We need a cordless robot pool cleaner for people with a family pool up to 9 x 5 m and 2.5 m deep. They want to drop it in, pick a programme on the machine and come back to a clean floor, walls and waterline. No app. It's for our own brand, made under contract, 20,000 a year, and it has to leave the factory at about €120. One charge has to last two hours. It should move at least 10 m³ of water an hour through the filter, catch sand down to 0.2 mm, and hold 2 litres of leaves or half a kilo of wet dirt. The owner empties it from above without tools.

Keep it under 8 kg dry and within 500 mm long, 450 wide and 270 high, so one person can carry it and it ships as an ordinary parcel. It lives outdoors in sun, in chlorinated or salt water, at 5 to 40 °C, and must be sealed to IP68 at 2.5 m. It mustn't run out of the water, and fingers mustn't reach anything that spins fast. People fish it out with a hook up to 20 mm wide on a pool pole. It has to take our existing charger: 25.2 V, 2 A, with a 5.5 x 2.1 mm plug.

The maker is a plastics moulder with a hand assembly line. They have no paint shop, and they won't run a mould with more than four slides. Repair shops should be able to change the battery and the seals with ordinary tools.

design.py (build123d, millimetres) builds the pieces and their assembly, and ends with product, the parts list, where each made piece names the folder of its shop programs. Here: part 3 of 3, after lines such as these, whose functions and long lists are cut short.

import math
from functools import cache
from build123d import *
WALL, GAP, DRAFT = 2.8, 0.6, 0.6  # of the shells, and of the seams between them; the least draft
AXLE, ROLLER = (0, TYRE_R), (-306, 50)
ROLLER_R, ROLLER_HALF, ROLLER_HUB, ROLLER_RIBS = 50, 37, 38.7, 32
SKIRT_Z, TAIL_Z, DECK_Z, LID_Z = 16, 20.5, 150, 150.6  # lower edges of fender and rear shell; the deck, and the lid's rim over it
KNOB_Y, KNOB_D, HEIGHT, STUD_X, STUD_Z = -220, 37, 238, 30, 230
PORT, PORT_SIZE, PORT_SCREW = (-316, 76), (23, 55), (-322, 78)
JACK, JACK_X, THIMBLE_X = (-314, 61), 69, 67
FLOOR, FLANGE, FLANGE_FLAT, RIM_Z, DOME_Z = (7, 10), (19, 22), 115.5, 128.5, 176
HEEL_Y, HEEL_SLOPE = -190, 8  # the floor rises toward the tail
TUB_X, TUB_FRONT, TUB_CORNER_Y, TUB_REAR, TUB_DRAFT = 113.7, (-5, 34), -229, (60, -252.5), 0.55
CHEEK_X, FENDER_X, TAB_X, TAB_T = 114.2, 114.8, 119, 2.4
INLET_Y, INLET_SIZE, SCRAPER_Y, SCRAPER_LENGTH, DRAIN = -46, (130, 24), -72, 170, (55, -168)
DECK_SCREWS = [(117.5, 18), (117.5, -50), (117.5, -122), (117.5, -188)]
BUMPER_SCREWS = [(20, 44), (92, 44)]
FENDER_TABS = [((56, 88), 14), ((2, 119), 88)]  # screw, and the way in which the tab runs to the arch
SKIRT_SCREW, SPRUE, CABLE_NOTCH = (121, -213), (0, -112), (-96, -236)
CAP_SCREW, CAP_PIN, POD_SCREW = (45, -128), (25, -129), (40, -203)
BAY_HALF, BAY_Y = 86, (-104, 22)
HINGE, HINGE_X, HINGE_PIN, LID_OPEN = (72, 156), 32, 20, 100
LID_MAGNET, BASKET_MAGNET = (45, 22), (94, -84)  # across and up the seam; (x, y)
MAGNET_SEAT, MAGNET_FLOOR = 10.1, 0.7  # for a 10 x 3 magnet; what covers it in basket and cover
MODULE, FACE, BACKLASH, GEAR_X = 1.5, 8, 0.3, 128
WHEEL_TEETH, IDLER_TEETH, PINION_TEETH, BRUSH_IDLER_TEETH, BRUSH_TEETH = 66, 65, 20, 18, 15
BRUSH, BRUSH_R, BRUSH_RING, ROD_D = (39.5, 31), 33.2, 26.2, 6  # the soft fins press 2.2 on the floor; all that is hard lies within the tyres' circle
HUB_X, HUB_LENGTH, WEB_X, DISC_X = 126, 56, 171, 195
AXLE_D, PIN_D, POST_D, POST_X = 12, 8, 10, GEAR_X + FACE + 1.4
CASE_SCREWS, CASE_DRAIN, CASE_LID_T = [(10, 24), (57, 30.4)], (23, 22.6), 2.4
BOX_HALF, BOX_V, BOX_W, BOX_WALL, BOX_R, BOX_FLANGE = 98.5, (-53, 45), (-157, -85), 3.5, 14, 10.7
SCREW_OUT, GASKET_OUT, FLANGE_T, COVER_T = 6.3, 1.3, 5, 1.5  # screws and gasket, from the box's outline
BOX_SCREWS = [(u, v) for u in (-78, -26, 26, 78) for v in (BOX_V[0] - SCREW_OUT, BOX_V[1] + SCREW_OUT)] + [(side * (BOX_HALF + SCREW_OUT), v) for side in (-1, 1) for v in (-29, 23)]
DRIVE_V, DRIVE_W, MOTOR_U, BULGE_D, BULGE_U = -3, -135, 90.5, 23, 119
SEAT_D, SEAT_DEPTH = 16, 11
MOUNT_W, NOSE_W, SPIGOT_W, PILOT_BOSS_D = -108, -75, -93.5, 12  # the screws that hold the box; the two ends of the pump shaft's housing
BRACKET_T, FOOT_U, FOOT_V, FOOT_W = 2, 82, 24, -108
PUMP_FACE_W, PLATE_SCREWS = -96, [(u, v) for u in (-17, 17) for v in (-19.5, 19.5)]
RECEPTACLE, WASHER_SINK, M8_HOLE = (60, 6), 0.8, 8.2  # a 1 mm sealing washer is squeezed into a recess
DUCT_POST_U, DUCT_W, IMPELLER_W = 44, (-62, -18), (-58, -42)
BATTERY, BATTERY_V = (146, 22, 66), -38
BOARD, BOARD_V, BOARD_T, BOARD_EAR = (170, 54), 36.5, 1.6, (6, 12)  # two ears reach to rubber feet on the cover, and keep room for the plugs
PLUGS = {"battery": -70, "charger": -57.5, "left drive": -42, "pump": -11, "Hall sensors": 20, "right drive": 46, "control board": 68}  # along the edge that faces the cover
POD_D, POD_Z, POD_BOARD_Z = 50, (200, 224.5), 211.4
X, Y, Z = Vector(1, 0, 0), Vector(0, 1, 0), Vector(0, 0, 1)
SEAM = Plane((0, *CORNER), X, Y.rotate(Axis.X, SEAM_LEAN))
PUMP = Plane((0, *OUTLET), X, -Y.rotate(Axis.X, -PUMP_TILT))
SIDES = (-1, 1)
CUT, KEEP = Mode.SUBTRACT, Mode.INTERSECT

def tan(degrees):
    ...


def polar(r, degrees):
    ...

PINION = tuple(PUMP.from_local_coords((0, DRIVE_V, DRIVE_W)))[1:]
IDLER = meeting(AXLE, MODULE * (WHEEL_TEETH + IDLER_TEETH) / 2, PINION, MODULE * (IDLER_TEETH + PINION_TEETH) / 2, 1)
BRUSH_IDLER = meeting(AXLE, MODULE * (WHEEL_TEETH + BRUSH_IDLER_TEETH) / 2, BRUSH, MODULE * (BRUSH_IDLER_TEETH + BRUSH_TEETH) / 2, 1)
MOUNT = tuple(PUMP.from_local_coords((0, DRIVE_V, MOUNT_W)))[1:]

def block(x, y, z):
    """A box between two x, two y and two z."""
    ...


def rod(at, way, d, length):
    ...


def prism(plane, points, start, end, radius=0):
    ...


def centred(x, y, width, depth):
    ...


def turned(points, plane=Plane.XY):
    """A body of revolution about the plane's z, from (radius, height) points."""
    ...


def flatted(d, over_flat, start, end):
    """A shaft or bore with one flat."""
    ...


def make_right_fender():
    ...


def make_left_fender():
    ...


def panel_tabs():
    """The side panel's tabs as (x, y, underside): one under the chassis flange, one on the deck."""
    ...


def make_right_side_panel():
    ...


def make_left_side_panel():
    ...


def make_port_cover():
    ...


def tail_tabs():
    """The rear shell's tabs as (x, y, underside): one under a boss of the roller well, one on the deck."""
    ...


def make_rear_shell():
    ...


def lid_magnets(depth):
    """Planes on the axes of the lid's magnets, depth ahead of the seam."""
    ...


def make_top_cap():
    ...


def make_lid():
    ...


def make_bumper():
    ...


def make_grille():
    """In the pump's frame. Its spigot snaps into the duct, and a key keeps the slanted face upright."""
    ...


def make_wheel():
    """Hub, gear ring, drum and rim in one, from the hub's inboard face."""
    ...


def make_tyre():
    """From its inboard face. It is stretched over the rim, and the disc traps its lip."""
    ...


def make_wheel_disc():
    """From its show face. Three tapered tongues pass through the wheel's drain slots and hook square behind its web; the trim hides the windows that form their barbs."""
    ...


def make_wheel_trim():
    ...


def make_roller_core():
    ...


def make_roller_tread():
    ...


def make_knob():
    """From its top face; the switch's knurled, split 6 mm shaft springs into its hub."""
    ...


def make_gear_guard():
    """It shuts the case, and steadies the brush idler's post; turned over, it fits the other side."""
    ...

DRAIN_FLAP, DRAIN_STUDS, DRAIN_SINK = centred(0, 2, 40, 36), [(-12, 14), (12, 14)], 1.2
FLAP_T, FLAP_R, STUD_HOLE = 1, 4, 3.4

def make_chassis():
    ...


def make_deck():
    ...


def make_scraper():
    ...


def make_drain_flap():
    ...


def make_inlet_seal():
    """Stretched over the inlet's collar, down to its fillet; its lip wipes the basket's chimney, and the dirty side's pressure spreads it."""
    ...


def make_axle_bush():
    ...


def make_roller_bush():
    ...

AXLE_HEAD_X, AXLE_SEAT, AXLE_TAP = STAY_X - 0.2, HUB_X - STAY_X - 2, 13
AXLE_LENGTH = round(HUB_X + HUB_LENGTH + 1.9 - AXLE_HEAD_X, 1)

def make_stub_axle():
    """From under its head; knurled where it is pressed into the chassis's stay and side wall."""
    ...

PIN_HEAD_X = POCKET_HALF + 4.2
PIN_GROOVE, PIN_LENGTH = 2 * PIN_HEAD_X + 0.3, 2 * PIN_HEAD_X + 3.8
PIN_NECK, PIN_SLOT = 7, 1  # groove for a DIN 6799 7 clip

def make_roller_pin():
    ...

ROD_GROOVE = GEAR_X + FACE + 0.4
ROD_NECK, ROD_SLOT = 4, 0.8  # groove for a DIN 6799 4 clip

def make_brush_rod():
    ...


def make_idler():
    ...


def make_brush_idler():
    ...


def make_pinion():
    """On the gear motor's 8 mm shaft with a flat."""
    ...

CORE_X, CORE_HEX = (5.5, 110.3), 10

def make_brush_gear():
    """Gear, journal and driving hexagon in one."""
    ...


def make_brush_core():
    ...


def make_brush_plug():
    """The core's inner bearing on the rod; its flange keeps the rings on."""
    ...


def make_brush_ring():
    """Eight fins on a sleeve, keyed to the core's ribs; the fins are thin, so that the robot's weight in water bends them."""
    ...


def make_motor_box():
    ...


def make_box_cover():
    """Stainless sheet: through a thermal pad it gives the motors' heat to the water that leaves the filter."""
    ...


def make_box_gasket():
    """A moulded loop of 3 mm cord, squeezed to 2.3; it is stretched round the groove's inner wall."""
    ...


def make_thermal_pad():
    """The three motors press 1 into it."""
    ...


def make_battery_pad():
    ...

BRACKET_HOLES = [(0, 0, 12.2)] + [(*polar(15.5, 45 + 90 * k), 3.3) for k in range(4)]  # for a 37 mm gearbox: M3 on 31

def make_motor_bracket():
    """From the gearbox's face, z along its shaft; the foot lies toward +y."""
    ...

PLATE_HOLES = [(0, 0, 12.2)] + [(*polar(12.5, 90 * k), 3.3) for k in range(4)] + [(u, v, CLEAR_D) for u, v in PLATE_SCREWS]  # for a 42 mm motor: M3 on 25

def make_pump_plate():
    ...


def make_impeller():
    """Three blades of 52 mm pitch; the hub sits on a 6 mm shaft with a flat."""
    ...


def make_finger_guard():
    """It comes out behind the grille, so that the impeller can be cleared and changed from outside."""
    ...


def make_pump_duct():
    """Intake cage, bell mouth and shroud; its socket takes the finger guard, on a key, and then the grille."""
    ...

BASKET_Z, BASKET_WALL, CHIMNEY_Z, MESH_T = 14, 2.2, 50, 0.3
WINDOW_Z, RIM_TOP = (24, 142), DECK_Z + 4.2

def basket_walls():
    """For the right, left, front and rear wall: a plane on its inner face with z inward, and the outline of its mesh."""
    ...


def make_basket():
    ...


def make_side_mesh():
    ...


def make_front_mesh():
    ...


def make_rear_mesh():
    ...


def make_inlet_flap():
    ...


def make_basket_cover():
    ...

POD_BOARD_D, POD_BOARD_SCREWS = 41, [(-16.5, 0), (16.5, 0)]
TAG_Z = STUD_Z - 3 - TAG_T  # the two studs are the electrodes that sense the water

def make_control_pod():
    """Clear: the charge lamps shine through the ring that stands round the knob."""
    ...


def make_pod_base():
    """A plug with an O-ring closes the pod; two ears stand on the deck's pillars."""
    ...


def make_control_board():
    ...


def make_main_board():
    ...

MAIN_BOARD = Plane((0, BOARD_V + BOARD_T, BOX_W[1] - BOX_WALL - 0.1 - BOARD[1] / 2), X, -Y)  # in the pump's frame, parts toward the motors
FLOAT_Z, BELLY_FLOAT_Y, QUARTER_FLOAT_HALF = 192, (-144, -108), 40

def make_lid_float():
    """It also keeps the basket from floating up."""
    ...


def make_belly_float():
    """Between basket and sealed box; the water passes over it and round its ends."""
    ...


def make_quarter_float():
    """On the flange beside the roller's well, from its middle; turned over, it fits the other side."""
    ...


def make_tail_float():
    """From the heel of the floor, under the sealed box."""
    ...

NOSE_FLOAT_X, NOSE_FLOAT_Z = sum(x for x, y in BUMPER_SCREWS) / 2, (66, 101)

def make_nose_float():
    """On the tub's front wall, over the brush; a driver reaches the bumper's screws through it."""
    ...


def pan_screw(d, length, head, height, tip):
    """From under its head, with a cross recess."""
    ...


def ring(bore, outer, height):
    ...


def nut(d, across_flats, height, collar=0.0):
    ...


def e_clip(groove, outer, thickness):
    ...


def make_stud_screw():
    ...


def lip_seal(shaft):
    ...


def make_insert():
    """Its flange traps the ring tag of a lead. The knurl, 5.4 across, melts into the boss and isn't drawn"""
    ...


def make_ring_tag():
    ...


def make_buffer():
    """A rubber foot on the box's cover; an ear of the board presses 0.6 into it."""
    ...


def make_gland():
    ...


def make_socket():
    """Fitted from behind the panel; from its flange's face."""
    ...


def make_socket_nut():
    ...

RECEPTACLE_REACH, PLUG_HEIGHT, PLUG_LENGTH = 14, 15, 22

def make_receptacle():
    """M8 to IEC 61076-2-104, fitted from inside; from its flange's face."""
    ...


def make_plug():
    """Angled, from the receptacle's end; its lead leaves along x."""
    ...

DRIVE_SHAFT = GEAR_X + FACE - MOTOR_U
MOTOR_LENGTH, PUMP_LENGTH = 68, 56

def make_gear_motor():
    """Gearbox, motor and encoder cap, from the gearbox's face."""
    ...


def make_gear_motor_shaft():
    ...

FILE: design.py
def make_pump_motor():
    boss = PILOT_BOSS_D / 2 - 0.015
    with BuildPart() as motor:
        add(turned([(0, -PUMP_LENGTH), (20, -PUMP_LENGTH), (21, 1 - PUMP_LENGTH), (21, 0), (boss, 0), (boss, 5.5), (boss - 0.5, 6), (3.05, 6), (3.05, -7), (12.5, -7), (12.5, -49), (0, -49)]))
        add([rod((x, y, 0), -Z, 3, 5.5) for x, y, d in PLATE_HOLES[1:5]], mode=CUT)
    return motor.part


PUMP_SEAT, PUMP_THREAD = (w - PUMP_FACE_W for w in IMPELLER_W)


def make_pump_rotor():
    with BuildPart() as rotor:
        add([rod((0, 0, -48.9), Z, 24.2, 41.8), rod((0, 0, -8), Z, 6, PUMP_SEAT + 8), rod((0, 0, PUMP_THREAD - 1), Z, 4, 8)])
        add(flatted(6, 5, PUMP_SEAT, PUMP_THREAD) & turned([(0, 0), (3.1, 0), (3.1, PUMP_THREAD - 1.6), (2.4, PUMP_THREAD - 0.1), (0, PUMP_THREAD - 0.1)]))  # with a lead-in for the seals
    return rotor.part


def make_battery():
    with BuildPart() as battery:
        add(prism(Plane.YZ, centred(0, -BATTERY[2] / 2, *BATTERY[1:]), -BATTERY[0] / 2, BATTERY[0] / 2, 5))
    return battery.part


def make_selector():
    with BuildPart() as switch:
        add([block((-7, 7), (-7, 7), (0, 9)), rod((0, 0, 9), Z, 8, 7)])
        add(rod((0, 0, 5), Z, 6.1, 11), mode=CUT)
    return switch.part


def make_selector_shaft():
    with BuildPart() as shaft:
        add(rod((0, 0, 5.05), Z, 6, 17.55))
        add(block((-0.5, 0.5), (-3, 3), (16.6, 23)), mode=CUT)
    return shaft.part


def make_pod_ring():
    with BuildPart() as seal:
        Torus(21.75, 1)
    return seal.part


def on_axis(side, at, x, phase=0.0):
    """A place on a cross axis: z points outboard, and x is turned by phase in the side view."""
    return Plane((side * x, *at), (0, *polar(1, phase)), X * side).location


def meshed(phase, at, teeth, to, to_teeth):
    """The phase of a gear at `to`, so that its gaps take the teeth of the gear at `at`."""
    line = math.degrees(math.atan2(to[1] - at[1], to[0] - at[0]))
    return line + 180 + 180 / to_teeth - (phase - line) * teeth / to_teeth


def facing(at, up):
    return Plane(at, z_dir=up).location


def both(x, y, z, up):
    return [facing((side * x, y, z), up) for side in SIDES]


def pumped(u, v, w):
    return PUMP.from_local_coords((u, v, w))


def copies(name, *numbers):
    return [f"{name}-{k}" for k in (numbers if len(numbers) == 1 else range(numbers[0], numbers[1] + 1))]


WHEEL_PHASE = -90
IDLER_PHASE = meshed(WHEEL_PHASE, AXLE, WHEEL_TEETH, IDLER, IDLER_TEETH)
PINION_PHASE = meshed(IDLER_PHASE, IDLER, IDLER_TEETH, PINION, PINION_TEETH)
BRUSH_IDLER_PHASE = meshed(WHEEL_PHASE, AXLE, WHEEL_TEETH, BRUSH_IDLER, BRUSH_IDLER_TEETH)
BRUSH_MESH = meshed(BRUSH_IDLER_PHASE, BRUSH_IDLER, BRUSH_IDLER_TEETH, BRUSH, BRUSH_TEETH)
BRUSH_PHASE = min((BRUSH_MESH + 360 * k / BRUSH_TEETH for k in range(BRUSH_TEETH)), key=lambda turn: abs(turn % 45 - 22.5))

if __name__ == "__main__":
    here, pump, pod = Location(), PUMP.location, Location((0, KNOB_Y, 0))
    motors = [pump * Plane((side * MOTOR_U, DRIVE_V, DRIVE_W), Y * side, X * side).location for side in SIDES]
    pump_face, board_top = pump * Location((0, 0, PUMP_FACE_W)), POD_BOARD_Z + BOARD_T
    floor_w, walls = BOX_W[1] - BOX_WALL, basket_walls()
    side_mesh, front_mesh, rear_mesh = make_side_mesh(), make_front_mesh(), make_rear_mesh()
    wheel, tyre, disc, trim, bush, small_bush, axle = make_wheel(), make_tyre(), make_wheel_disc(), make_wheel_trim(), make_axle_bush(), make_roller_bush(), make_stub_axle()
    idler, brush_idler, pinion, brush_gear = make_idler(), make_brush_idler(), make_pinion(), make_brush_gear()
    core, plug, brush_ring, drain_flap, nose_float = make_brush_core(), make_brush_plug(), make_brush_ring(), make_drain_flap(), make_nose_float()
    gear_motor, drive_shaft, bracket, stud, guard, quarter_float = make_gear_motor(), make_gear_motor_shaft(), make_motor_bracket(), make_stud_screw(), make_gear_guard(), make_quarter_float()
    receptacle, angled_plug, tag, pump_seal = make_receptacle(), make_plug(), make_ring_tag(), lip_seal(6)
    screw, long_screw, board_screw = pan_screw(3.5, 10, 6.6, 2.9, (0.7, 2.8)), pan_screw(3.5, 13, 6.6, 2.9, (0.7, 2.8)), pan_screw(2.9, 9.5, 5.5, 2.4, (0.6, 2.3))
    m3, m4, m5 = pan_screw(3, 6, 5.6, 2.4, (2.3, 0.36)), pan_screw(4, 8, 8, 3.1, (3, 0.5)), pan_screw(5, 12, 9.5, 3.7, (3.8, 0.6))
    washer, wheel_washer, magnet, insert, hinge_pin = ring(4.3, 12, 1), ring(5.3, 15, 1.2), ring(0, 10, 3), make_insert(), ring(0, 4, HINGE_PIN)
    outer_ring, inner_ring, drive_seal, thin_nut, rod_clip = ring(10.7, 16, 5), ring(8, 10.6, 5), lip_seal(8), nut(8, 13, 4), e_clip(ROD_NECK, 9, 0.7)
    sealing_washer = ring(8, 11, 1)  # squeezed to 0.8
    flanges = [pump * Location((side * RECEPTACLE[0], RECEPTACLE[1], floor_w)) for side in SIDES] + [facing((WALL - JACK_X, *JACK), -X)]
    plugs = [at * Location((0, 0, RECEPTACLE_REACH), (0, 0, turn)) for at, turn in zip(flanges, (180, 90))]
    gland_seat = facing((0, KNOB_Y, POD_Z[0] - 3), -Z)
    assembly = Compound(children=[
        here * make_chassis(),  # Chassis-1
        here * make_deck(),  # Deck-1
        here * make_bumper(),  # Bumper-1
        here * make_left_fender(),  # Left fender-1
        here * make_right_fender(),  # Right fender-1
        here * make_left_side_panel(),  # Left side panel-1
        here * make_right_side_panel(),  # Right side panel-1
        here * make_rear_shell(),  # Rear shell-1
        here * make_top_cap(),  # Top cap-1
        here * make_lid(),  # Lid-1
        here * make_lid_float(),  # Lid float-1
        Location((0, HEEL_Y, FLOOR[1] + 0.1), (-HEEL_SLOPE, 0, 0)) * make_tail_float(),  # Tail float-1
        *[Location((side * NOSE_FLOAT_X, 0, 0)) * nose_float for side in SIDES],  # Nose float
        Location((0, 0, FLOOR[1] + 0.1)) * make_belly_float(),  # Belly float-1
        *[Location((0, 0, FLANGE[1] + 0.1 + QUARTER_FLOAT_HALF), (0, turn, 0)) * quarter_float for turn in (180, 0)],  # Quarter float
        here * make_inlet_seal(),  # Inlet seal-1
        here * make_port_cover(),  # Port cover-1
        pump * make_grille(),  # Grille-1
        Location((0, SCRAPER_Y, FLOOR[1])) * make_scraper(),  # Scraper-1
        *[Location((side * DRAIN[0], DRAIN[1], FLOOR[0] + DRAIN_SINK - FLAP_T)) * drain_flap for side in SIDES],  # Drain flap
        *[on_axis(side, AXLE, AXLE_HEAD_X) * axle for side in SIDES],  # Stub axle
        *[on_axis(side, AXLE, HUB_X, WHEEL_PHASE) * wheel for side in SIDES],  # Wheel
        *[on_axis(side, AXLE, HUB_X + 47, WHEEL_PHASE) * tyre for side in SIDES],  # Tyre
        *[on_axis(side, AXLE, DISC_X, WHEEL_PHASE) * disc for side in SIDES],  # Wheel disc
        *[on_axis(side, AXLE, DISC_X, WHEEL_PHASE) * trim for side in SIDES],  # Wheel trim
        *[facing((side * x, *AXLE), X * side * way) * bush for side in SIDES for x, way in ((HUB_X, -1), (HUB_X + HUB_LENGTH, 1))],  # Axle bush
        *[on_axis(side, BRUSH, HUB_X) * bush for side in SIDES],  # Axle bush

        *[on_axis(side, AXLE, AXLE_HEAD_X + AXLE_LENGTH) * wheel_washer for side in SIDES],  # Wheel washer
        *[on_axis(side, AXLE, AXLE_HEAD_X + AXLE_LENGTH + 1.2) * m5 for side in SIDES],  # Wheel screw, thread lock
        *[on_axis(side, IDLER, GEAR_X, IDLER_PHASE) * idler for side in SIDES],  # Idler gear
        *[on_axis(side, BRUSH_IDLER, GEAR_X, BRUSH_IDLER_PHASE) * brush_idler for side in SIDES],  # Brush idler gear
        *[on_axis(side, PINION, GEAR_X, PINION_PHASE) * pinion for side in SIDES],  # Pinion
        *[on_axis(side, at, x) * washer for side in SIDES for at, x in ((IDLER, POST_X), (PINION, GEAR_X + FACE))],  # Gear washer
        *[on_axis(side, IDLER, POST_X + 1) * long_screw for side in SIDES],  # Idler screw
        *[Plane.YZ.offset(x).location * guard for x in (-POST_X - CASE_LID_T, POST_X)],  # Gear guard
        *[on_axis(side, at, POST_X + CASE_LID_T) * long_screw for side in SIDES for at in (BRUSH_IDLER, *CASE_SCREWS)],  # Guard screw
        *[on_axis(side, PINION, GEAR_X + FACE + 1) * m4 for side in SIDES],  # Pinion screw, thread lock
        *[on_axis(side, BRUSH, GEAR_X, BRUSH_PHASE) * brush_gear for side in SIDES],  # Brush gear
        *[on_axis(side, BRUSH, CORE_X[0], BRUSH_PHASE) * core for side in SIDES],  # Brush core
        *[on_axis(side, BRUSH, CORE_X[0], BRUSH_PHASE) * plug for side in SIDES],  # Brush plug
        *[on_axis(side, BRUSH, CORE_X[0] + BRUSH_RING * (k + 0.5), BRUSH_PHASE) * brush_ring for side in SIDES for k in range(4)],  # Brush ring
        on_axis(1, BRUSH, 0) * make_brush_rod(),  # Brush rod-1
        *[on_axis(side, BRUSH, ROD_GROOVE + 0.05, 180) * rod_clip for side in SIDES],  # Rod clip
        on_axis(1, ROLLER, 0) * make_roller_core(),  # Roller core-1
        on_axis(1, ROLLER, 0) * make_roller_tread(),  # Roller tread-1
        *[on_axis(side, ROLLER, ROLLER_HUB) * small_bush for side in SIDES],  # Roller bush
        on_axis(1, ROLLER, -PIN_HEAD_X) * make_roller_pin(),  # Roller pin-1
        on_axis(1, ROLLER, PIN_GROOVE + 0.05 - PIN_HEAD_X) * e_clip(PIN_NECK, 14, 0.9),  # Roller clip-1
        pump * make_motor_box(),  # Motor box-1
        pump * Location((0, 0, BOX_W[0] - COVER_T)) * make_box_cover(),  # Box cover-1
        pump * Location((0, DRIVE_V + 1, BOX_W[0])) * make_thermal_pad(),  # Thermal pad-1
        pump * Location((0, 0, BOX_W[0] + 1.15)) * make_box_gasket(),  # Box gasket-1
        *[at * gear_motor for at in motors],  # Drive motor
        *[on_axis(side, PINION, MOTOR_U, PINION_PHASE) * drive_shaft for side in SIDES],  # Drive motor shaft
        *[at * bracket for at in motors],  # Motor bracket
        *[at * Location((x, y, BRACKET_T)) * m3 for at, holes in ((motors[0], BRACKET_HOLES), (motors[1], BRACKET_HOLES), (pump_face, PLATE_HOLES)) for x, y, d in holes[1:5]],  # Motor screw, thread lock
        *[on_axis(side, PINION, BULGE_U - SEAT_DEPTH) * outer_ring for side in SIDES],  # Bearing outer ring
        *[on_axis(side, PINION, BULGE_U - SEAT_DEPTH) * inner_ring for side in SIDES],  # Bearing inner ring
        *[on_axis(side, PINION, BULGE_U - 5.8) * drive_seal for side in SIDES],  # Drive shaft seal
        pump_face * make_pump_motor(),  # Pump motor-1
        pump_face * make_pump_rotor(),  # Pump rotor-1
        pump_face * make_pump_plate(),  # Pump plate-1
        *[pump * Location((0, 0, NOSE_W - depth)) * pump_seal for depth in (SEAT_DEPTH + 0.5, 5.5)],  # Pump shaft seal
        pump * Location((0, 0, IMPELLER_W[0])) * make_impeller(),  # Impeller-1
        pump * Location((0, 0, IMPELLER_W[1])) * nut(4, 7, 3.2, 1.8),  # Impeller nut-1
        pump * make_pump_duct(),  # Pump duct-1
        pump * make_finger_guard(),  # Finger guard-1
        pump * Location((0, BATTERY_V, floor_w)) * make_battery(),  # Battery-1
        pump * Location((0, BATTERY_V, BOX_W[0])) * make_battery_pad(),  # Battery pad-1
        pump * MAIN_BOARD.location * make_main_board(),  # Main board-1
        *[pump * at * make_buffer() for at in both((BOARD[0] - BOARD_EAR[0]) / 2, BOARD_V, BOX_W[0], -Z)],  # Board buffer
        *[at * Location((0, 0, -0.1)) * sealing_washer for at in flanges],  # Sealing washer
        flanges[0] * receptacle,  # Charger receptacle-1
        flanges[1] * receptacle,  # Control receptacle-1
        *[at * Location((0, 0, BOX_WALL)) * thin_nut for at in flanges[:2]],  # Receptacle nut
        plugs[0] * angled_plug,  # Charger plug-1
        plugs[1] * angled_plug,  # Control plug-1
        gland_seat * Location((0, 0, -0.1)) * ring(12, 15, 1),  # Gland sealing washer-1
        gland_seat * Location((0, 0, WASHER_SINK)) * make_gland(),  # Cable gland-1
        Location((0, KNOB_Y, POD_Z[0])) * nut(12, 18, 6),  # Gland nut-1
        *[on_axis(side, MOUNT, TUB_X - (MOUNT[1] - 4.3 - FLANGE[0]) * tan(TUB_DRAFT)) * screw for side in SIDES],  # Mount screw
        *[pump * facing((side * FOOT_U, DRIVE_V + dv, FOOT_W - BRACKET_T), -Z) * screw for side in SIDES for dv in (-FOOT_V, FOOT_V)],  # Bracket screw
        *[pump * facing((u, v, PUMP_FACE_W), -Z) * screw for u, v in PLATE_SCREWS],  # Bracket screw
        *[pump * facing((u, v, BOX_W[0] - COVER_T), -Z) * long_screw for u, v in BOX_SCREWS],  # Box screw
        *[pump * at * long_screw for at in both(DUCT_POST_U, 0, DUCT_W[0] + WALL, Z)],  # Duct screw
        flanges[2] * make_socket(),  # Charging socket-1
        flanges[2] * Location((0, 0, WALL)) * make_socket_nut(),  # Socket nut-1
        facing((-THIMBLE_X - 1.5, *PORT_SCREW), -X) * screw,  # Port screw-1
        pod * make_control_pod(),  # Control pod-1
        pod * make_pod_base(),  # Pod base-1
        pod * Location((0, 0, POD_Z[0] + 1.4)) * make_pod_ring(),  # Pod O-ring-1
        pod * Location((0, 0, POD_BOARD_Z)) * make_control_board(),  # Control board-1
        pod * Location((0, 0, board_top)) * make_selector(),  # Selector switch-1
        pod * Location((0, 0, board_top)) * make_selector_shaft(),  # Selector shaft-1
        pod * Location((0, 0, POD_Z[1])) * thin_nut,  # Selector nut-1
        pod * Location((0, 0, HEIGHT)) * make_knob(),  # Knob-1
        *[pod * facing((x, y, POD_BOARD_Z), -Z) * board_screw for x, y in POD_BOARD_SCREWS],  # Board screw
        *[Location((side * STUD_X, KNOB_Y, TAG_Z)) * tag for side in SIDES],  # Ring tag
        *[at * insert for at in both(STUD_X, KNOB_Y, STUD_Z - 2, Z)],  # Stud insert
        *[at * stud for at in both(STUD_X, KNOB_Y, STUD_Z, Z)],  # Stud screw
        *[at * long_screw for at in both(STUD_X, KNOB_Y, POD_Z[0] - 3, -Z) + both(*POD_SCREW, POD_Z[0], Z)],  # Pod screw
        *[at * screw for x, y in DECK_SCREWS for at in both(x, y, RIM_Z + WALL, Z)],  # Deck screw
        *[at * long_screw for x, y in BUMPER_SCREWS for at in both(x, y, RIM_Z - 3, -Z)],  # Bumper screw
        *[on_axis(side, at, TAB_X + WALL) * screw for side in SIDES for at, way in FENDER_TABS],  # Fender screw
        *[at * long_screw for at in both(*SKIRT_SCREW, FLANGE[0] - TAB_T, -Z)],  # Skirt screw
        *[at * screw for (x, y, z), up in zip(tail_tabs() + panel_tabs(), (-Z, Z, -Z, Z)) for at in both(x, y, z + TAB_T * (up.Z > 0), up)],  # Shell screw
        *[at * screw for at in both(*CAP_SCREW, DOME_Z + WALL, Z)],  # Shell screw
        *[seat.location * magnet for depth in (-3.3, GAP / 2) for seat in lid_magnets(depth)],  # Magnet
        *[at * magnet for z in (RIM_TOP - MAGNET_FLOOR - 3, RIM_TOP + MAGNET_FLOOR) for at in both(*BASKET_MAGNET, z, Z)],  # Magnet
        *[on_axis(side, HINGE, HINGE_X - HINGE_PIN / 2) * hinge_pin for side in SIDES],  # Hinge pin
        here * make_basket(),  # Basket-1
        here * make_basket_cover(),  # Basket cover-1
        walls[0][0].location * side_mesh,  # Side filter mesh-1
        walls[1][0].offset(MESH_T).location * Rot(0, 180, 0) * side_mesh,  # Side filter mesh-2
        walls[2][0].location * front_mesh,  # Front filter mesh-1
        walls[3][0].location * rear_mesh,  # Rear filter mesh-1
        Location((0, INLET_Y, CHIMNEY_Z)) * make_inlet_flap(),  # Inlet flap-1
    ])

    WHITE, BLACK, GREY, SOFT = "#e9e9e9 plastic", "#101012 plastic", "#8a8d92 plastic", "#202020 plastic"
    made = {
        "ASA": {WHITE: ["Left fender", "Right fender", "Rear shell", "Bumper", "Grille", "Wheel disc"], BLACK: ["Left side panel", "Right side panel", "Top cap", "Lid", "Knob"], "#1b3a6b plastic": ["Wheel trim"]},
        "PC-ABS": {BLACK: ["Chassis", "Deck", "Gear guard"], WHITE: ["Pump duct", "Finger guard"], GREY: ["Motor box"]},
        "PC": {"clear": ["Control pod"], GREY: ["Pod base"]},
        "acetal (POM)": {BLACK: ["Wheel"], "white plastic": ["Idler gear", "Brush idler gear", "Pinion", "Brush gear", "Brush plug", "Axle bush", "Roller bush"]},
        "PP": {BLACK: ["Roller core"], "white plastic": ["Basket", "Basket cover"]},
        "fabric": {"white fabric": ["Side filter mesh", "Front filter mesh", "Rear filter mesh"]},  # woven polypropylene monofilament, 180 micron, 40 % open; the weave isn't drawn
        "PP-GF30": {BLACK: ["Impeller"]},
        "PVC": {GREY: ["Brush core"], "#1b3a6b plastic": ["Brush ring"]},  # the core is rigid, the rings are a soft, plasticised grade
        "TPU": {SOFT: ["Tyre"]},
        "TPE": {SOFT: ["Roller tread", "Port cover", "Scraper"]},
        "silicone": {"grey silicone": ["Box gasket", "Inlet seal", "Inlet flap", "Drain flap"]},
        "foam": {"dark grey foam": ["Lid float", "Tail float", "Nose float", "Belly float", "Quarter float", "Battery pad"]},  # the floats are rigid closed-cell polyurethane, the pad is soft
        "stainless steel 316": {"stainless steel": ["Stub axle", "Roller pin", "Brush rod", "Box cover", "Pump plate"]},
        "galvanised steel DX51D": {"zinc steel": ["Motor bracket"]},
        "FR4": {"green plastic": ["Main board", "Control board"]},
    }
    pieces = {name: {"folder": name.lower().replace(" ", "_"), "material": material, "finish": finish} for material, looks in made.items() for finish, names in looks.items() for name in names}
    pieces["Stub axle"]["threads"] = [{"male": False, "d": 5, "pitch": 0.8, "from": [0, 0, AXLE_LENGTH], "to": [0, 0, AXLE_LENGTH - AXLE_TAP]}]
    standard = {
        "TAPPING 3.5x10": ["Bracket screw", "Deck screw", "Fender screw", "Shell screw", "Port screw", "Mount screw"], "TAPPING 3.5x13": ["Idler screw", "Guard screw", "Box screw", "Duct screw", "Pod screw", "Bumper screw", "Skirt screw"],
        "TAPPING 2.9x9.5": ["Board screw"], "ISO7045 M3x6": ["Motor screw, thread lock"], "ISO7045 M4x8": ["Pinion screw, thread lock"], "ISO7045 M5x12": ["Wheel screw, thread lock"], "ISO4762 M4x10": ["Stud screw"],
        "ISO10511 M4": ["Impeller nut"], "ISO4035 M12x1.5": ["Gland nut"], "ISO4035 M8x1": ["Receptacle nut"], "ISO4035 M8x0.75": ["Selector nut"], "DIN6799 4": ["Rod clip"], "DIN6799 7": ["Roller clip"], "centre-grooved pin ISO 8742 4 x 20": ["Hinge pin"],
        "large washer DIN 9021 4.3 x 12 x 1": ["Gear washer"], "large washer DIN 9021 5.3 x 15 x 1.2": ["Wheel washer"], "BEARING 688": ["Bearing outer ring", "Bearing inner ring"],
    }
    pieces |= {name: {"bought": size, "material": "stainless steel 316", "finish": "stainless steel"} for size, names in standard.items() for name in names}
    pieces["Bearing outer ring"]["material"] = pieces["Bearing inner ring"]["material"] = "stainless steel 420"
    pieces["Stud screw"]["finish"] = pieces["Port screw"]["finish"] = pieces["Shell screw"]["finish"] = "blackened steel"
    tapped = lambda holes, depth: [{"male": False, "d": 3, "pitch": 0.5, "from": [x, y, 0], "to": [x, y, -depth]} for x, y, d in holes[1:5]]
    GEAR_MOTOR, PUMP_MOTOR = "37 mm DC gear motor 24 V 12 W, gearbox 70:1, 66 rpm, 0.6 N m, with Hall encoder", "42 mm brushless DC motor 24 V 70 W, 3000 rpm, 0.22 N m, with Hall sensors and hard-chromed shaft"
    m8 = lambda male, end: [{"male": male, "d": 8, "pitch": 1, "from": [0, 0, 0], "to": [0, 0, end]}]
    LINES = (("Charger", "4-way, 4 A"), ("Control", "8-way, 1.5 A"))  # neither plug fits the other's receptacle
    SELECTOR = "sealed rotary selector switch IP68, 9 positions with detents, endless, coded, with panel seal, knurled split shaft 6 mm"
    pieces |= {
        "Drive motor": {"bought": GEAR_MOTOR, "finish": "zinc steel", "grams": 280, "threads": tapped(BRACKET_HOLES, 6)},
        "Drive motor shaft": {"bought": GEAR_MOTOR, "material": "stainless steel 316", "finish": "stainless steel", "grams": 22, "threads": [{"male": False, "d": 4, "pitch": 0.7, "from": [0, 0, DRIVE_SHAFT], "to": [0, 0, DRIVE_SHAFT - 10]}]},
        "Pump motor": {"bought": PUMP_MOTOR, "finish": "blackened steel", "grams": 330, "threads": tapped(PLATE_HOLES, 5.5)},
        "Pump rotor": {"bought": PUMP_MOTOR, "material": "stainless steel 316", "finish": "stainless steel", "grams": 140, "threads": [{"male": True, "d": 4, "pitch": 0.7, "from": [0, 0, PUMP_THREAD], "to": [0, 0, PUMP_THREAD + 7]}]},
        "Battery": {"bought": "lithium-ion battery pack 21.6 V 5 Ah, six 21700 cells, with protection board and thermistor", "finish": "blue plastic", "grams": 480},
        "Drive shaft seal": {"bought": "spring-loaded lip seal 8 x 16 x 5", "material": "rubber FKM", "finish": "brown rubber", "grams": 1},
        "Pump shaft seal": {"bought": "spring-loaded lip seal 6 x 16 x 5", "material": "rubber FKM", "finish": "brown rubber", "grams": 1},  # the room between the two is packed with grease
        "Thermal pad": {"bought": "silicone thermal gap pad 130 x 32 x 6, 3 W/mK, self-adhesive", "material": "silicone", "finish": "light blue silicone", "grams": 65},
        "Board buffer": {"bought": "FOOT 10x3"},
        "Pod O-ring": {"bought": "ORING 41.5x2", "material": "rubber EPDM"},
        "Cable gland": {"bought": "GLAND M12"},
        "Gland sealing washer": {"bought": "flat sealing washer 12 x 15 x 1", "material": "rubber EPDM", "finish": "black rubber"},
        "Sealing washer": {"bought": "flat sealing washer 8 x 11 x 1", "material": "rubber EPDM", "finish": "black rubber"},
        "Charging socket": {"bought": "sealed DC panel socket 5.5 x 2.1, IP68, 3 A, M8 x 1, rear mount, with potted lead", "finish": "black plastic", "grams": 5, "threads": m8(True, WALL + 2.5)},
        "Socket nut": {"bought": "slotted round nut M8 x 1, 11.5 x 2", "material": "stainless steel 316", "finish": "stainless steel", "threads": m8(False, 2)},
        **{f"{line} receptacle": {"bought": f"M8 panel receptacle, {ways}, IP68, rear mount, with potted leads", "material": "stainless steel 316", "finish": "stainless steel", "grams": 8, "threads": m8(True, RECEPTACLE_REACH)} for line, ways in LINES},
        **{f"{line} plug": {"bought": f"M8 angled cable plug, {ways}, IP68, moulded on its lead", "finish": "black plastic", "grams": 7, "threads": m8(False, -5.5)} for line, ways in LINES},
        "Ring tag": {"bought": "crimp ring terminal 5.2 x 8.6", "material": "stainless steel 316", "finish": "stainless steel"},
        "Stud insert": {"bought": "flanged knurled heat-set insert M4 x 8", "material": "stainless steel 316", "finish": "stainless steel", "threads": [{"male": False, "d": 4, "pitch": 0.7, "from": [0, 0, 0], "to": [0, 0, -8]}]},
        "Magnet": {"bought": "MAGNET 10x3"},  # epoxy-coated neodymium
        "Selector switch": {"bought": SELECTOR, "finish": "black plastic", "grams": 6, "threads": [{"male": True, "d": 8, "pitch": 0.75, "from": [0, 0, 9], "to": [0, 0, 16]}]},
        "Selector shaft": {"bought": SELECTOR, "material": "stainless steel 316", "finish": "stainless steel", "grams": 3},
    }

    bodies, joins, joints, couples, drives = {"frame": ["Chassis-1"]}, [], [], [], []
    for n, side, hand in ((1, -1, "left"), (2, 1, "right")):
        one = lambda *names: [f"{name}-{n}" for name in names]
        rings, bushes = copies("Brush ring", 4 * n - 3, 4 * n), copies("Axle bush", 2 * n - 1, 2 * n)
        bodies |= {
            f"{hand} wheel": one("Wheel", "Tyre", "Wheel disc", "Wheel trim") + bushes, f"{hand} idler": one("Idler gear"), f"{hand} brush idler": one("Brush idler gear"),
            f"{hand} pinion": one("Pinion", "Drive motor shaft", "Bearing inner ring", "Pinion screw, thread lock") + copies("Gear washer", 2 * n), f"{hand} brush": one("Brush gear", "Brush core", "Brush plug") + rings,
        }
        joins += [[*one("Tyre", "Wheel"), "press"]]  # stretched on over twelve keys
        joins += [[*one("Wheel disc", "Wheel"), "snap"], [*one("Wheel trim", "Wheel disc"), "glue"], [*one("Brush plug", "Brush core"), "press"], [*one("Brush gear", "Brush core"), "press"]]
        joins += [[copy, *one("Wheel"), "press"] for copy in bushes]
        joins += [[copy, *one("Brush core"), "press"] for copy in rings]  # stretched over the core's ribs
        joins += [[*one("Bearing inner ring", "Drive motor shaft"), "press"]]
        joins += [[copy, "Chassis-1", "press"] for copy in one("Stub axle") + copies("Axle bush", 4 + n)] + [[copy, "Motor box-1", "press"] for copy in one("Bearing outer ring", "Drive shaft seal", "Pump shaft seal")]
        joins += [[*one("Drain flap"), "Chassis-1", "snap"], [*one("Board buffer"), "Box cover-1", "glue"]]
        joins += [[*one("Stud insert"), "Control pod-1", "press"]]  # knurled, and set hot
        joins += [[*one("Roller bush"), "Roller core-1", "press"], [*one("Hinge pin"), "Bumper-1", "press"], [*one("Nose float"), "Chassis-1", "glue"], [*one("Quarter float"), "Chassis-1", "glue"], [*one("Side filter mesh"), "Basket-1", "weld"]]
        joins += [[f"Magnet-{n + 2 * k}", holder, "glue" if k < 2 else "snap"] for k, holder in enumerate(("Top cap-1", "Lid-1", "Basket-1", "Basket cover-1"))]
        joints += [{"name": f"{hand} {name}", "type": "hinge", "on": "frame", "moves": f"{hand} {name}", "at": [side * GEAR_X, *at], "axis": [-1, 0, 0]}
                   for name, at in (("wheel", AXLE), ("idler", IDLER), ("pinion", PINION), ("brush idler", BRUSH_IDLER), ("brush", BRUSH))]
        couples += [{"follows": f"{hand} {follows}", "drive": f"{hand} {drive}", "ratio": -ratio, "between": one(*between_)} for follows, drive, ratio, between_ in (
            ("idler", "wheel", WHEEL_TEETH / IDLER_TEETH, ("Idler gear", "Wheel")), ("pinion", "idler", IDLER_TEETH / PINION_TEETH, ("Pinion", "Idler gear")),
            ("brush idler", "wheel", WHEEL_TEETH / BRUSH_IDLER_TEETH, ("Brush idler gear", "Wheel")), ("brush", "brush idler", BRUSH_IDLER_TEETH / BRUSH_TEETH, ("Brush gear", "Brush idler gear")))]
        drives += [{"joint": f"{hand} wheel", "by": one("Drive motor", "Drive motor shaft"), "rated": 1.8, "peak": 4, "speed": 120}]
    bodies |= {
        "roller": ["Roller core-1", "Roller tread-1", *copies("Roller bush", 1, 2)], "impeller": ["Impeller-1", "Impeller nut-1", "Pump rotor-1"], "knob": ["Knob-1", "Selector shaft-1"],
        "lid": ["Lid-1", "Lid float-1", *copies("Magnet", 3, 4)],
        "basket": ["Basket-1", "Basket cover-1", "Inlet flap-1", "Front filter mesh-1", "Rear filter mesh-1", *copies("Side filter mesh", 1, 2), *copies("Magnet", 5, 8)],
    }
    joins += [["Roller tread-1", "Roller core-1", "overmould"], ["Scraper-1", "Chassis-1", "snap"], ["Inlet seal-1", "Chassis-1", "press"], ["Grille-1", "Pump duct-1", "snap"], ["Knob-1", "Selector shaft-1", "press"],
              ["Selector switch-1", "Control board-1", "solder"], ["Battery pad-1", "Box cover-1", "glue"], ["Thermal pad-1", "Box cover-1", "glue"],
              ["Belly float-1", "Chassis-1", "glue"], ["Lid float-1", "Lid-1", "glue"], ["Tail float-1", "Chassis-1", "glue"], ["Inlet flap-1", "Basket-1", "snap"],
              ["Front filter mesh-1", "Basket-1", "weld"], ["Rear filter mesh-1", "Basket-1", "weld"]]
    joins += [["Basket cover-1", "Basket-1", "rests"]]  # two pairs of magnets hold it down too, through 1.4 of plastic
    jet, up, seam = list(PUMP.z_dir), [0, 0, 1], list(SEAM.z_dir)
    joints += [
        {"name": "roller", "type": "hinge", "on": "frame", "moves": "roller", "at": [0, *ROLLER], "axis": [-1, 0, 0]},
        {"name": "impeller", "type": "hinge", "on": "frame", "moves": "impeller", "at": list(pumped(0, 0, IMPELLER_W[0])), "axis": [-v for v in jet]},
        {"name": "selector", "type": "hinge", "on": "frame", "moves": "knob", "at": [0, KNOB_Y, HEIGHT - 10], "axis": [0, 0, -1], "holds_by": ["Selector switch-1", "Selector shaft-1"]},
        {"name": "lid", "type": "hinge", "on": "frame", "moves": "lid", "at": [0, *HINGE], "axis": [-1, 0, 0], "range": [0, LID_OPEN], "holds_by": "hand"},  # magnets hold it shut, and its stop past centre open
        {"name": "basket", "type": "slide", "on": "frame", "moves": "basket", "at": [0, sum(BAY_Y) / 2, DECK_Z], "axis": up, "range": [0, 145], "after": {"lid": LID_OPEN}, "comes_out": True, "holds_by": "hand"},
    ]
    drives += [{"joint": "impeller", "by": ["Pump motor-1", "Pump rotor-1"], "rated": 0.2, "peak": 0.3, "speed": 16800}]

    def put(names, way=None, travel=20):
        names = [names] if isinstance(names, str) else names
        return {"put": names, "from": list(way), "travel": travel} if way else {"put": names}

    def aside(name, steps):
        return {"group": name, "steps": steps}

    def each_side(*steps):
        """Steps (piece, travel) on the left and then on the right, from outboard."""
        return [put(f"{name}-{n}", X * side, travel) for n, side in zip((1, 2), SIDES) for name, travel in steps]

    JET = PUMP.z_dir
    sealed_unit = [put("Motor box-1"), put(copies("Sealing washer", 1, 2), -JET, 80), put(["Charger receptacle-1", "Control receptacle-1"], -JET, 90), put(copies("Receptacle nut", 1, 2), JET)]
    drive_train, wheels = [], []
    for n, side, hand in ((1, -1, "left"), (2, 1, "right")):
        out = X * side
        sealed_unit += [
            put([f"Bearing outer ring-{n}", f"Bearing inner ring-{n}"], out),
            aside(f"{hand} motor", [put([f"Drive motor-{n}", f"Drive motor shaft-{n}"]), put(f"Motor bracket-{n}", out, 65), put(copies("Motor screw, thread lock", 4 * n - 3, 4 * n), out)]),
            {"put": [f"@{hand} motor"], "path": [list(out * -42), list(JET * -70)]}, put(copies("Bracket screw", 2 * n - 1, 2 * n), -JET, 65),
            put(f"Drive shaft seal-{n}", out, 30),  # last, over a sleeve on the shaft's flat: until then a hollow anvil backs the bearing's inner ring
        ]
        drive_train += [
            aside(f"{hand} brush", [put(f"Brush core-{n}"), put(f"Brush plug-{n}", -out), *(put(copy, out, 120) for copy in copies("Brush ring", 4 * n - 3, 4 * n))]),
            put(f"@{hand} brush", Vector(0, 0.6, -0.8), 70), put(f"Brush gear-{n}", out, 45), put(f"Pinion-{n}", out), put([f"Idler gear-{n}", f"Brush idler gear-{n}"], out),
            put(copies("Gear washer", 2 * n - 1, 2 * n), out), put([f"Idler screw-{n}", f"Pinion screw, thread lock-{n}"], out),
        ]
        wheels += [
            aside(f"{hand} wheel", [put(f"Wheel-{n}"), put(f"Axle bush-{2 * n - 1}", -out), put(f"Axle bush-{2 * n}", out, 30), put(f"Tyre-{n}", out, 30)]),
            put(f"@{hand} wheel", out, 70), put(f"Wheel washer-{n}", out), put(f"Wheel screw, thread lock-{n}", out, 30),
            aside(f"{hand} disc", [put(f"Wheel disc-{n}"), put(f"Wheel trim-{n}", out)]), put(f"@{hand} disc", out, 35),
        ]
    sealed_unit += [
        aside("pump motor", [put(["Pump motor-1", "Pump rotor-1"]), put("Pump plate-1", JET, 70), put(copies("Motor screw, thread lock", 9, 12), JET)]), put("@pump motor", -JET, 130), put(copies("Bracket screw", 5, 8), -JET, 80),
        put("Pump shaft seal-1", JET, 55), put("Pump shaft seal-2", JET, 55),
        put("Battery-1", -JET, 75), put("Main board-1", -JET, 75), put("Box gasket-1", -JET),  # all seven leads are plugged into the board's open edge
        aside("box cover", [put("Box cover-1"), put(["Thermal pad-1", "Battery pad-1", *copies("Board buffer", 1, 2)], JET)]), put("@box cover", -JET), put(copies("Box screw", 1, 12), -JET),
        put("Impeller-1", JET, 30), put("Impeller nut-1", JET), put("Pump duct-1", JET, 35), put(copies("Duct screw", 1, 2), JET, 60),
    ]
    control_pod = [  # built and leak-tested on the bench; the lead's bare end goes through the gland before its housing is crimped on
        put("Control pod-1"), put(copies("Ring tag", 1, 2), Z), put(copies("Stud insert", 1, 2), Z),
        aside("control board", [put("Control board-1"), put(["Selector switch-1", "Selector shaft-1"], Z)]), put("@control board", -Z, 40), put(copies("Board screw", 1, 2), -Z, 25), put("Selector nut-1", Z),
        aside("pod base", [put("Pod base-1"), put("Gland sealing washer-1", -Z), put("Cable gland-1", -Z), put("Gland nut-1", Z), put("Pod O-ring-1", Z)]), put("@pod base", -Z), put(copies("Pod screw", 1, 2), -Z),
    ]
    order = [
        put("Chassis-1"), put("Scraper-1", Z, 130), put(copies("Drain flap", 1, 2), -Z), put("Inlet seal-1", Z, 130), put("Stub axle-1", X, 100), put("Stub axle-2", -X, 100), put("Axle bush-5", -X), put("Axle bush-6", X),
        put(["Tail float-1", "Belly float-1", *copies("Quarter float", 1, 2)], Z, 130), put(copies("Nose float", 1, 2), Y, 60), put("Bumper-1", Z, 95), put(copies("Bumper screw", 1, 4), -Z),
        aside("roller", [put("Roller core-1"), {"put": ["Roller tread-1"], "in_place": "poured"}, *each_side(("Roller bush", 20))]),  # the tread is injected over the core
        put("@roller", -Z, 100), put("Roller pin-1", -X, 100), put("Roller clip-1", -Y),
        aside("sealed unit", sealed_unit), put("@sealed unit", Z, 130), *each_side(("Mount screw", 30)),
        *drive_train, put("Brush rod-1", X, 290), put(copies("Rod clip", 1, 2), Z, 60),
        *each_side(("Gear guard", 20)), put(copies("Guard screw", 1, 3), -X), put(copies("Guard screw", 4, 6), X),
        aside("deck", [put("Deck-1"), aside("control pod", control_pod), put("@control pod", Z, 50), put(copies("Pod screw", 3, 4), Z, 40)]),
        put(["Charger plug-1", "Control plug-1"], JET, 10),  # the pod's lead hangs through the deck; the socket's lead lies in the tub's notch
        put("@deck", Z, 90), put(copies("Deck screw", 1, 8), Z),
        put("Left fender-1", -X, 80), put(copies("Fender screw", 1, 2), -X, 70), put("Right fender-1", X, 80), put(copies("Fender screw", 3, 4), X, 70), put(copies("Skirt screw", 1, 2), -Z),
        put("Rear shell-1", -Y, 110), put(copies("Shell screw", 1, 2), -Z), put(copies("Shell screw", 3, 4), Z, 60),
        aside("port panel", [put("Left side panel-1"), put("Sealing washer-3", X), put("Charging socket-1", X, 30), put("Socket nut-1", -X), put("Port cover-1", -X, 30), put("Port screw-1", -X)]),
        put("@port panel", -X, 60), put("Right side panel-1", X, 60), put(copies("Shell screw", 5, 6), -Z), put(copies("Shell screw", 7, 8), Z, 40), put("Finger guard-1", JET, 55), put("Grille-1", JET, 45),
        aside("top cap", [put("Top cap-1"), put(copies("Magnet", 1, 2), SEAM.z_dir)]), put("@top cap", Z, 60), put(copies("Stud screw", 1, 2) + copies("Shell screw", 9, 10), Z), put("Knob-1", Z),
        *wheels,
        aside("basket", [put("Basket-1"), put("Inlet flap-1", Z, 110), put(copies("Magnet", 5, 6), -Z, 8),
                         *({"put": [copy], "path": [list(wall[0].z_dir * 3), [0, 0, 140]]} for copy, wall in zip(("Side filter mesh-1", "Side filter mesh-2", "Front filter mesh-1", "Rear filter mesh-1"), walls))]),
        put("@basket", Z, 150), aside("basket cover", [put("Basket cover-1"), put(copies("Magnet", 7, 8), Z)]), put("@basket cover", Z, 30),
        aside("lid", [put("Lid-1"), put(copies("Magnet", 3, 4), -SEAM.z_dir), put("Lid float-1", -SEAM.z_dir, 170)]), put("@lid", Z, 90), *each_side(("Hinge pin", 24)),
    ]

    def in_box(*spots):
        return [["frame", list(pumped(*at)), list(pumped(*way) - PUMP.origin)] for at, way in spots]

    def in_body(*spots):
        return [["frame", list(at), list(way)] for at, way in spots]

    def plugged(name, beside, along=0):
        """A lead comes down beside the board's parts, turns before the cover, and ends at the contacts in its header."""
        mouth = MAIN_BOARD.from_local_coords((PLUGS[name] + along, -BOARD[1] / 2, BOARD_T + 3.5))
        return ((mouth.X + beside, 20, mouth.Z), (0, 0, -1)), ((mouth.X + beside / 2, (20 + mouth.Y) / 2, mouth.Z - 11), (-beside, mouth.Y - 20, 0)), (tuple(mouth + Z * 8), (0, 0, 1))

    def plug_tail(plug, across=0):
        at = Plane(plug)
        return tuple(at.from_local_coords((PLUG_LENGTH, across, PLUG_HEIGHT - 4.6))), tuple(at.x_dir)

    # Rails: the battery gives 21.6 V (25.2 V full), up to 7.5 A through a 10 A fuse and the main switch Q1, to the five bridges. A step-down converter,
    # fed by that rail or by the charger, gives 5 V, 0.3 A to encoders and Hall sensors, and a regulator 3.3 V, 0.1 A to controller, gyroscope and control board.
    # The charger's 25.2 V, 2 A reach the pack through the switch Q11, which the controller closes only while the thermistor reads 5 to 45 C.
    # Main board: J1 battery; J2 charging socket; J3, J4 drive motors with their encoders (H-bridges U4, U5, 1.5 A peak);
    # J5 pump phases (MOSFET half bridges Q2 to Q10, 5 A peak); J6 pump Hall sensors; J7 control board (selector, lamps) and the two studs.
    # The selector's second pole turns Q1 on, and a plugged-in charger holds it off. The drives run only while the studs are in water,
    # and stop on a jam's current. The gears hold the wheels: there is no brake.
    inner_end = lambda side: ((side * RECEPTACLE[0], RECEPTACLE[1], floor_w - 7), (0, 0, -1))
    cables = [
        *({"d": 3, "finish": "black rubber", "through": in_box(((side * 25, DRIVE_V + 15.5, DRIVE_W + 6), (0, 0.8, -0.6)), *plugged(name, side * -19))} for side, name in zip(SIDES, ("left drive", "right drive"))),
        {"d": 3, "finish": "yellow rubber", "through": in_box(((0, 21, -120), (0, 0.4, -0.9)), *plugged("pump", 20))},
        {"d": 2.5, "finish": "grey rubber", "through": in_box(((10, 18.5, -120), (0.5, 0.4, -0.8)), *plugged("Hall sensors", 17))},
        *({"d": d, "finish": colour, "through": in_box(((du - 33, BATTERY_V + 11, -104), (0, 1, 0)), ((du - 42, 8, -108), (-0.3, 0.9, -0.3)), *plugged("battery", 19, du))}
          for d, colour, du in ((2.4, "red rubber", 4), (2.4, "black rubber", -4), (1.2, "white rubber", 0))),  # the thin one is the thermistor's
        {"d": 3, "finish": "black rubber", "through": in_box(inner_end(-1), *plugged("charger", 19))},
        {"d": 3, "finish": "black rubber", "through": in_box(inner_end(1), *plugged("control board", -19))},
        {"d": 4, "finish": "black rubber", "through": in_body(plug_tail(plugs[0]), ((*CABLE_NOTCH, RIM_Z - 3), (0, -1, 0)), ((-76, -280, 114), (0.4, -0.8, -0.45)), ((7.5 + WALL - JACK_X, JACK[0] + 2.5, JACK[1] + 2), (0, -0.8, -0.6)))},
        {"d": 4.5, "finish": "black rubber", "through": in_body(plug_tail(plugs[1]), ((38, -209, 162), (-1, -0.2, 0)), ((16, -217, 160), (-1, -0.3, 0)), ((0, KNOB_Y, DOME_Z - 1), (0, 0, 1)), ((0, KNOB_Y, POD_BOARD_Z - 2), (0, 0, 1)))},
        *({"d": 1.2, "finish": "white rubber", "through": in_body(
            plug_tail(plugs[1], side * 3), ((38, side - 204, 164), (-1, 0, 0)), ((0, KNOB_Y + 12.5 + side, DOME_Z - 1), (0, 0, 1)), ((side * 22, -194, 192), (side * 0.6, 0.3, 0.7)),
            ((side * STUD_X, -196, 215), (0, -0.3, 1)), ((side * STUD_X, KNOB_Y + 10, TAG_Z - 1), (0, -1, 0)))} for side in SIDES),
    ]

    product = {
        "name": "cordless pool cleaning robot",
        "yearly": 20000,
        "pieces": pieces, "bodies": bodies, "joins": joins, "joints": joints, "couples": couples, "drives": drives, "order": order, "cables": cables,
        "stops": [{"joint": "lid", "at": LID_OPEN, "between": ["Lid-1", "Bumper-1"]}, {"joint": "basket", "at": 0, "between": ["Basket-1", "Deck-1"]}],
        "limbs": [{"name": "inlet flap", "of": "Inlet flap-1", "box": [[-70, -17, -1], [70, 6, 2]], "at": [0, INLET_Y + 6, CHIMNEY_Z + 0.5], "axis": [-1, 0, 0], "range": [0, 60]}],
        "rolls": {"along": [0, 1, 0], "wheels": [["left wheel", "Tyre-1"], ["right wheel", "Tyre-2"], ["roller", "Roller tread-1"]]},
        "tools": [{"on": "Basket-1", "at": [0, -75, BASKET_Z + BASKET_WALL], "payload_kg": 0.5}],
        "show": [
            {"move": {"selector": 120}, "seconds": 0.6},
            {"move": {"roll": 350, "impeller": 2880, "inlet flap": 50}, "seconds": 2.6, "steady": True},
            {"move": {"selector": 0, "inlet flap": 0}, "seconds": 0.5},
            {"move": {"lid": LID_OPEN}, "seconds": 1.2},
            {"move": {"basket": 145}, "seconds": 1.2},
        ],
        "spec": {
            "volts": 21.6, "watts": 45, "run_hours": 2,  # the mean over a run; it draws 20 to 100 W
            "size": [440, 400, HEIGHT], "grams": 7200, "ip": 68, "depth_m": 2.5, "use": "outdoor, wet", "celsius": [5, 40], "ambient": 35,
            "flows": [{"of": "water", "bar": 0.05, "in": [0, INLET_Y, FLOOR[1]], "out": list(pumped(0, -15, -12)), "open": {"inlet flap": 60}}],
        },
    }
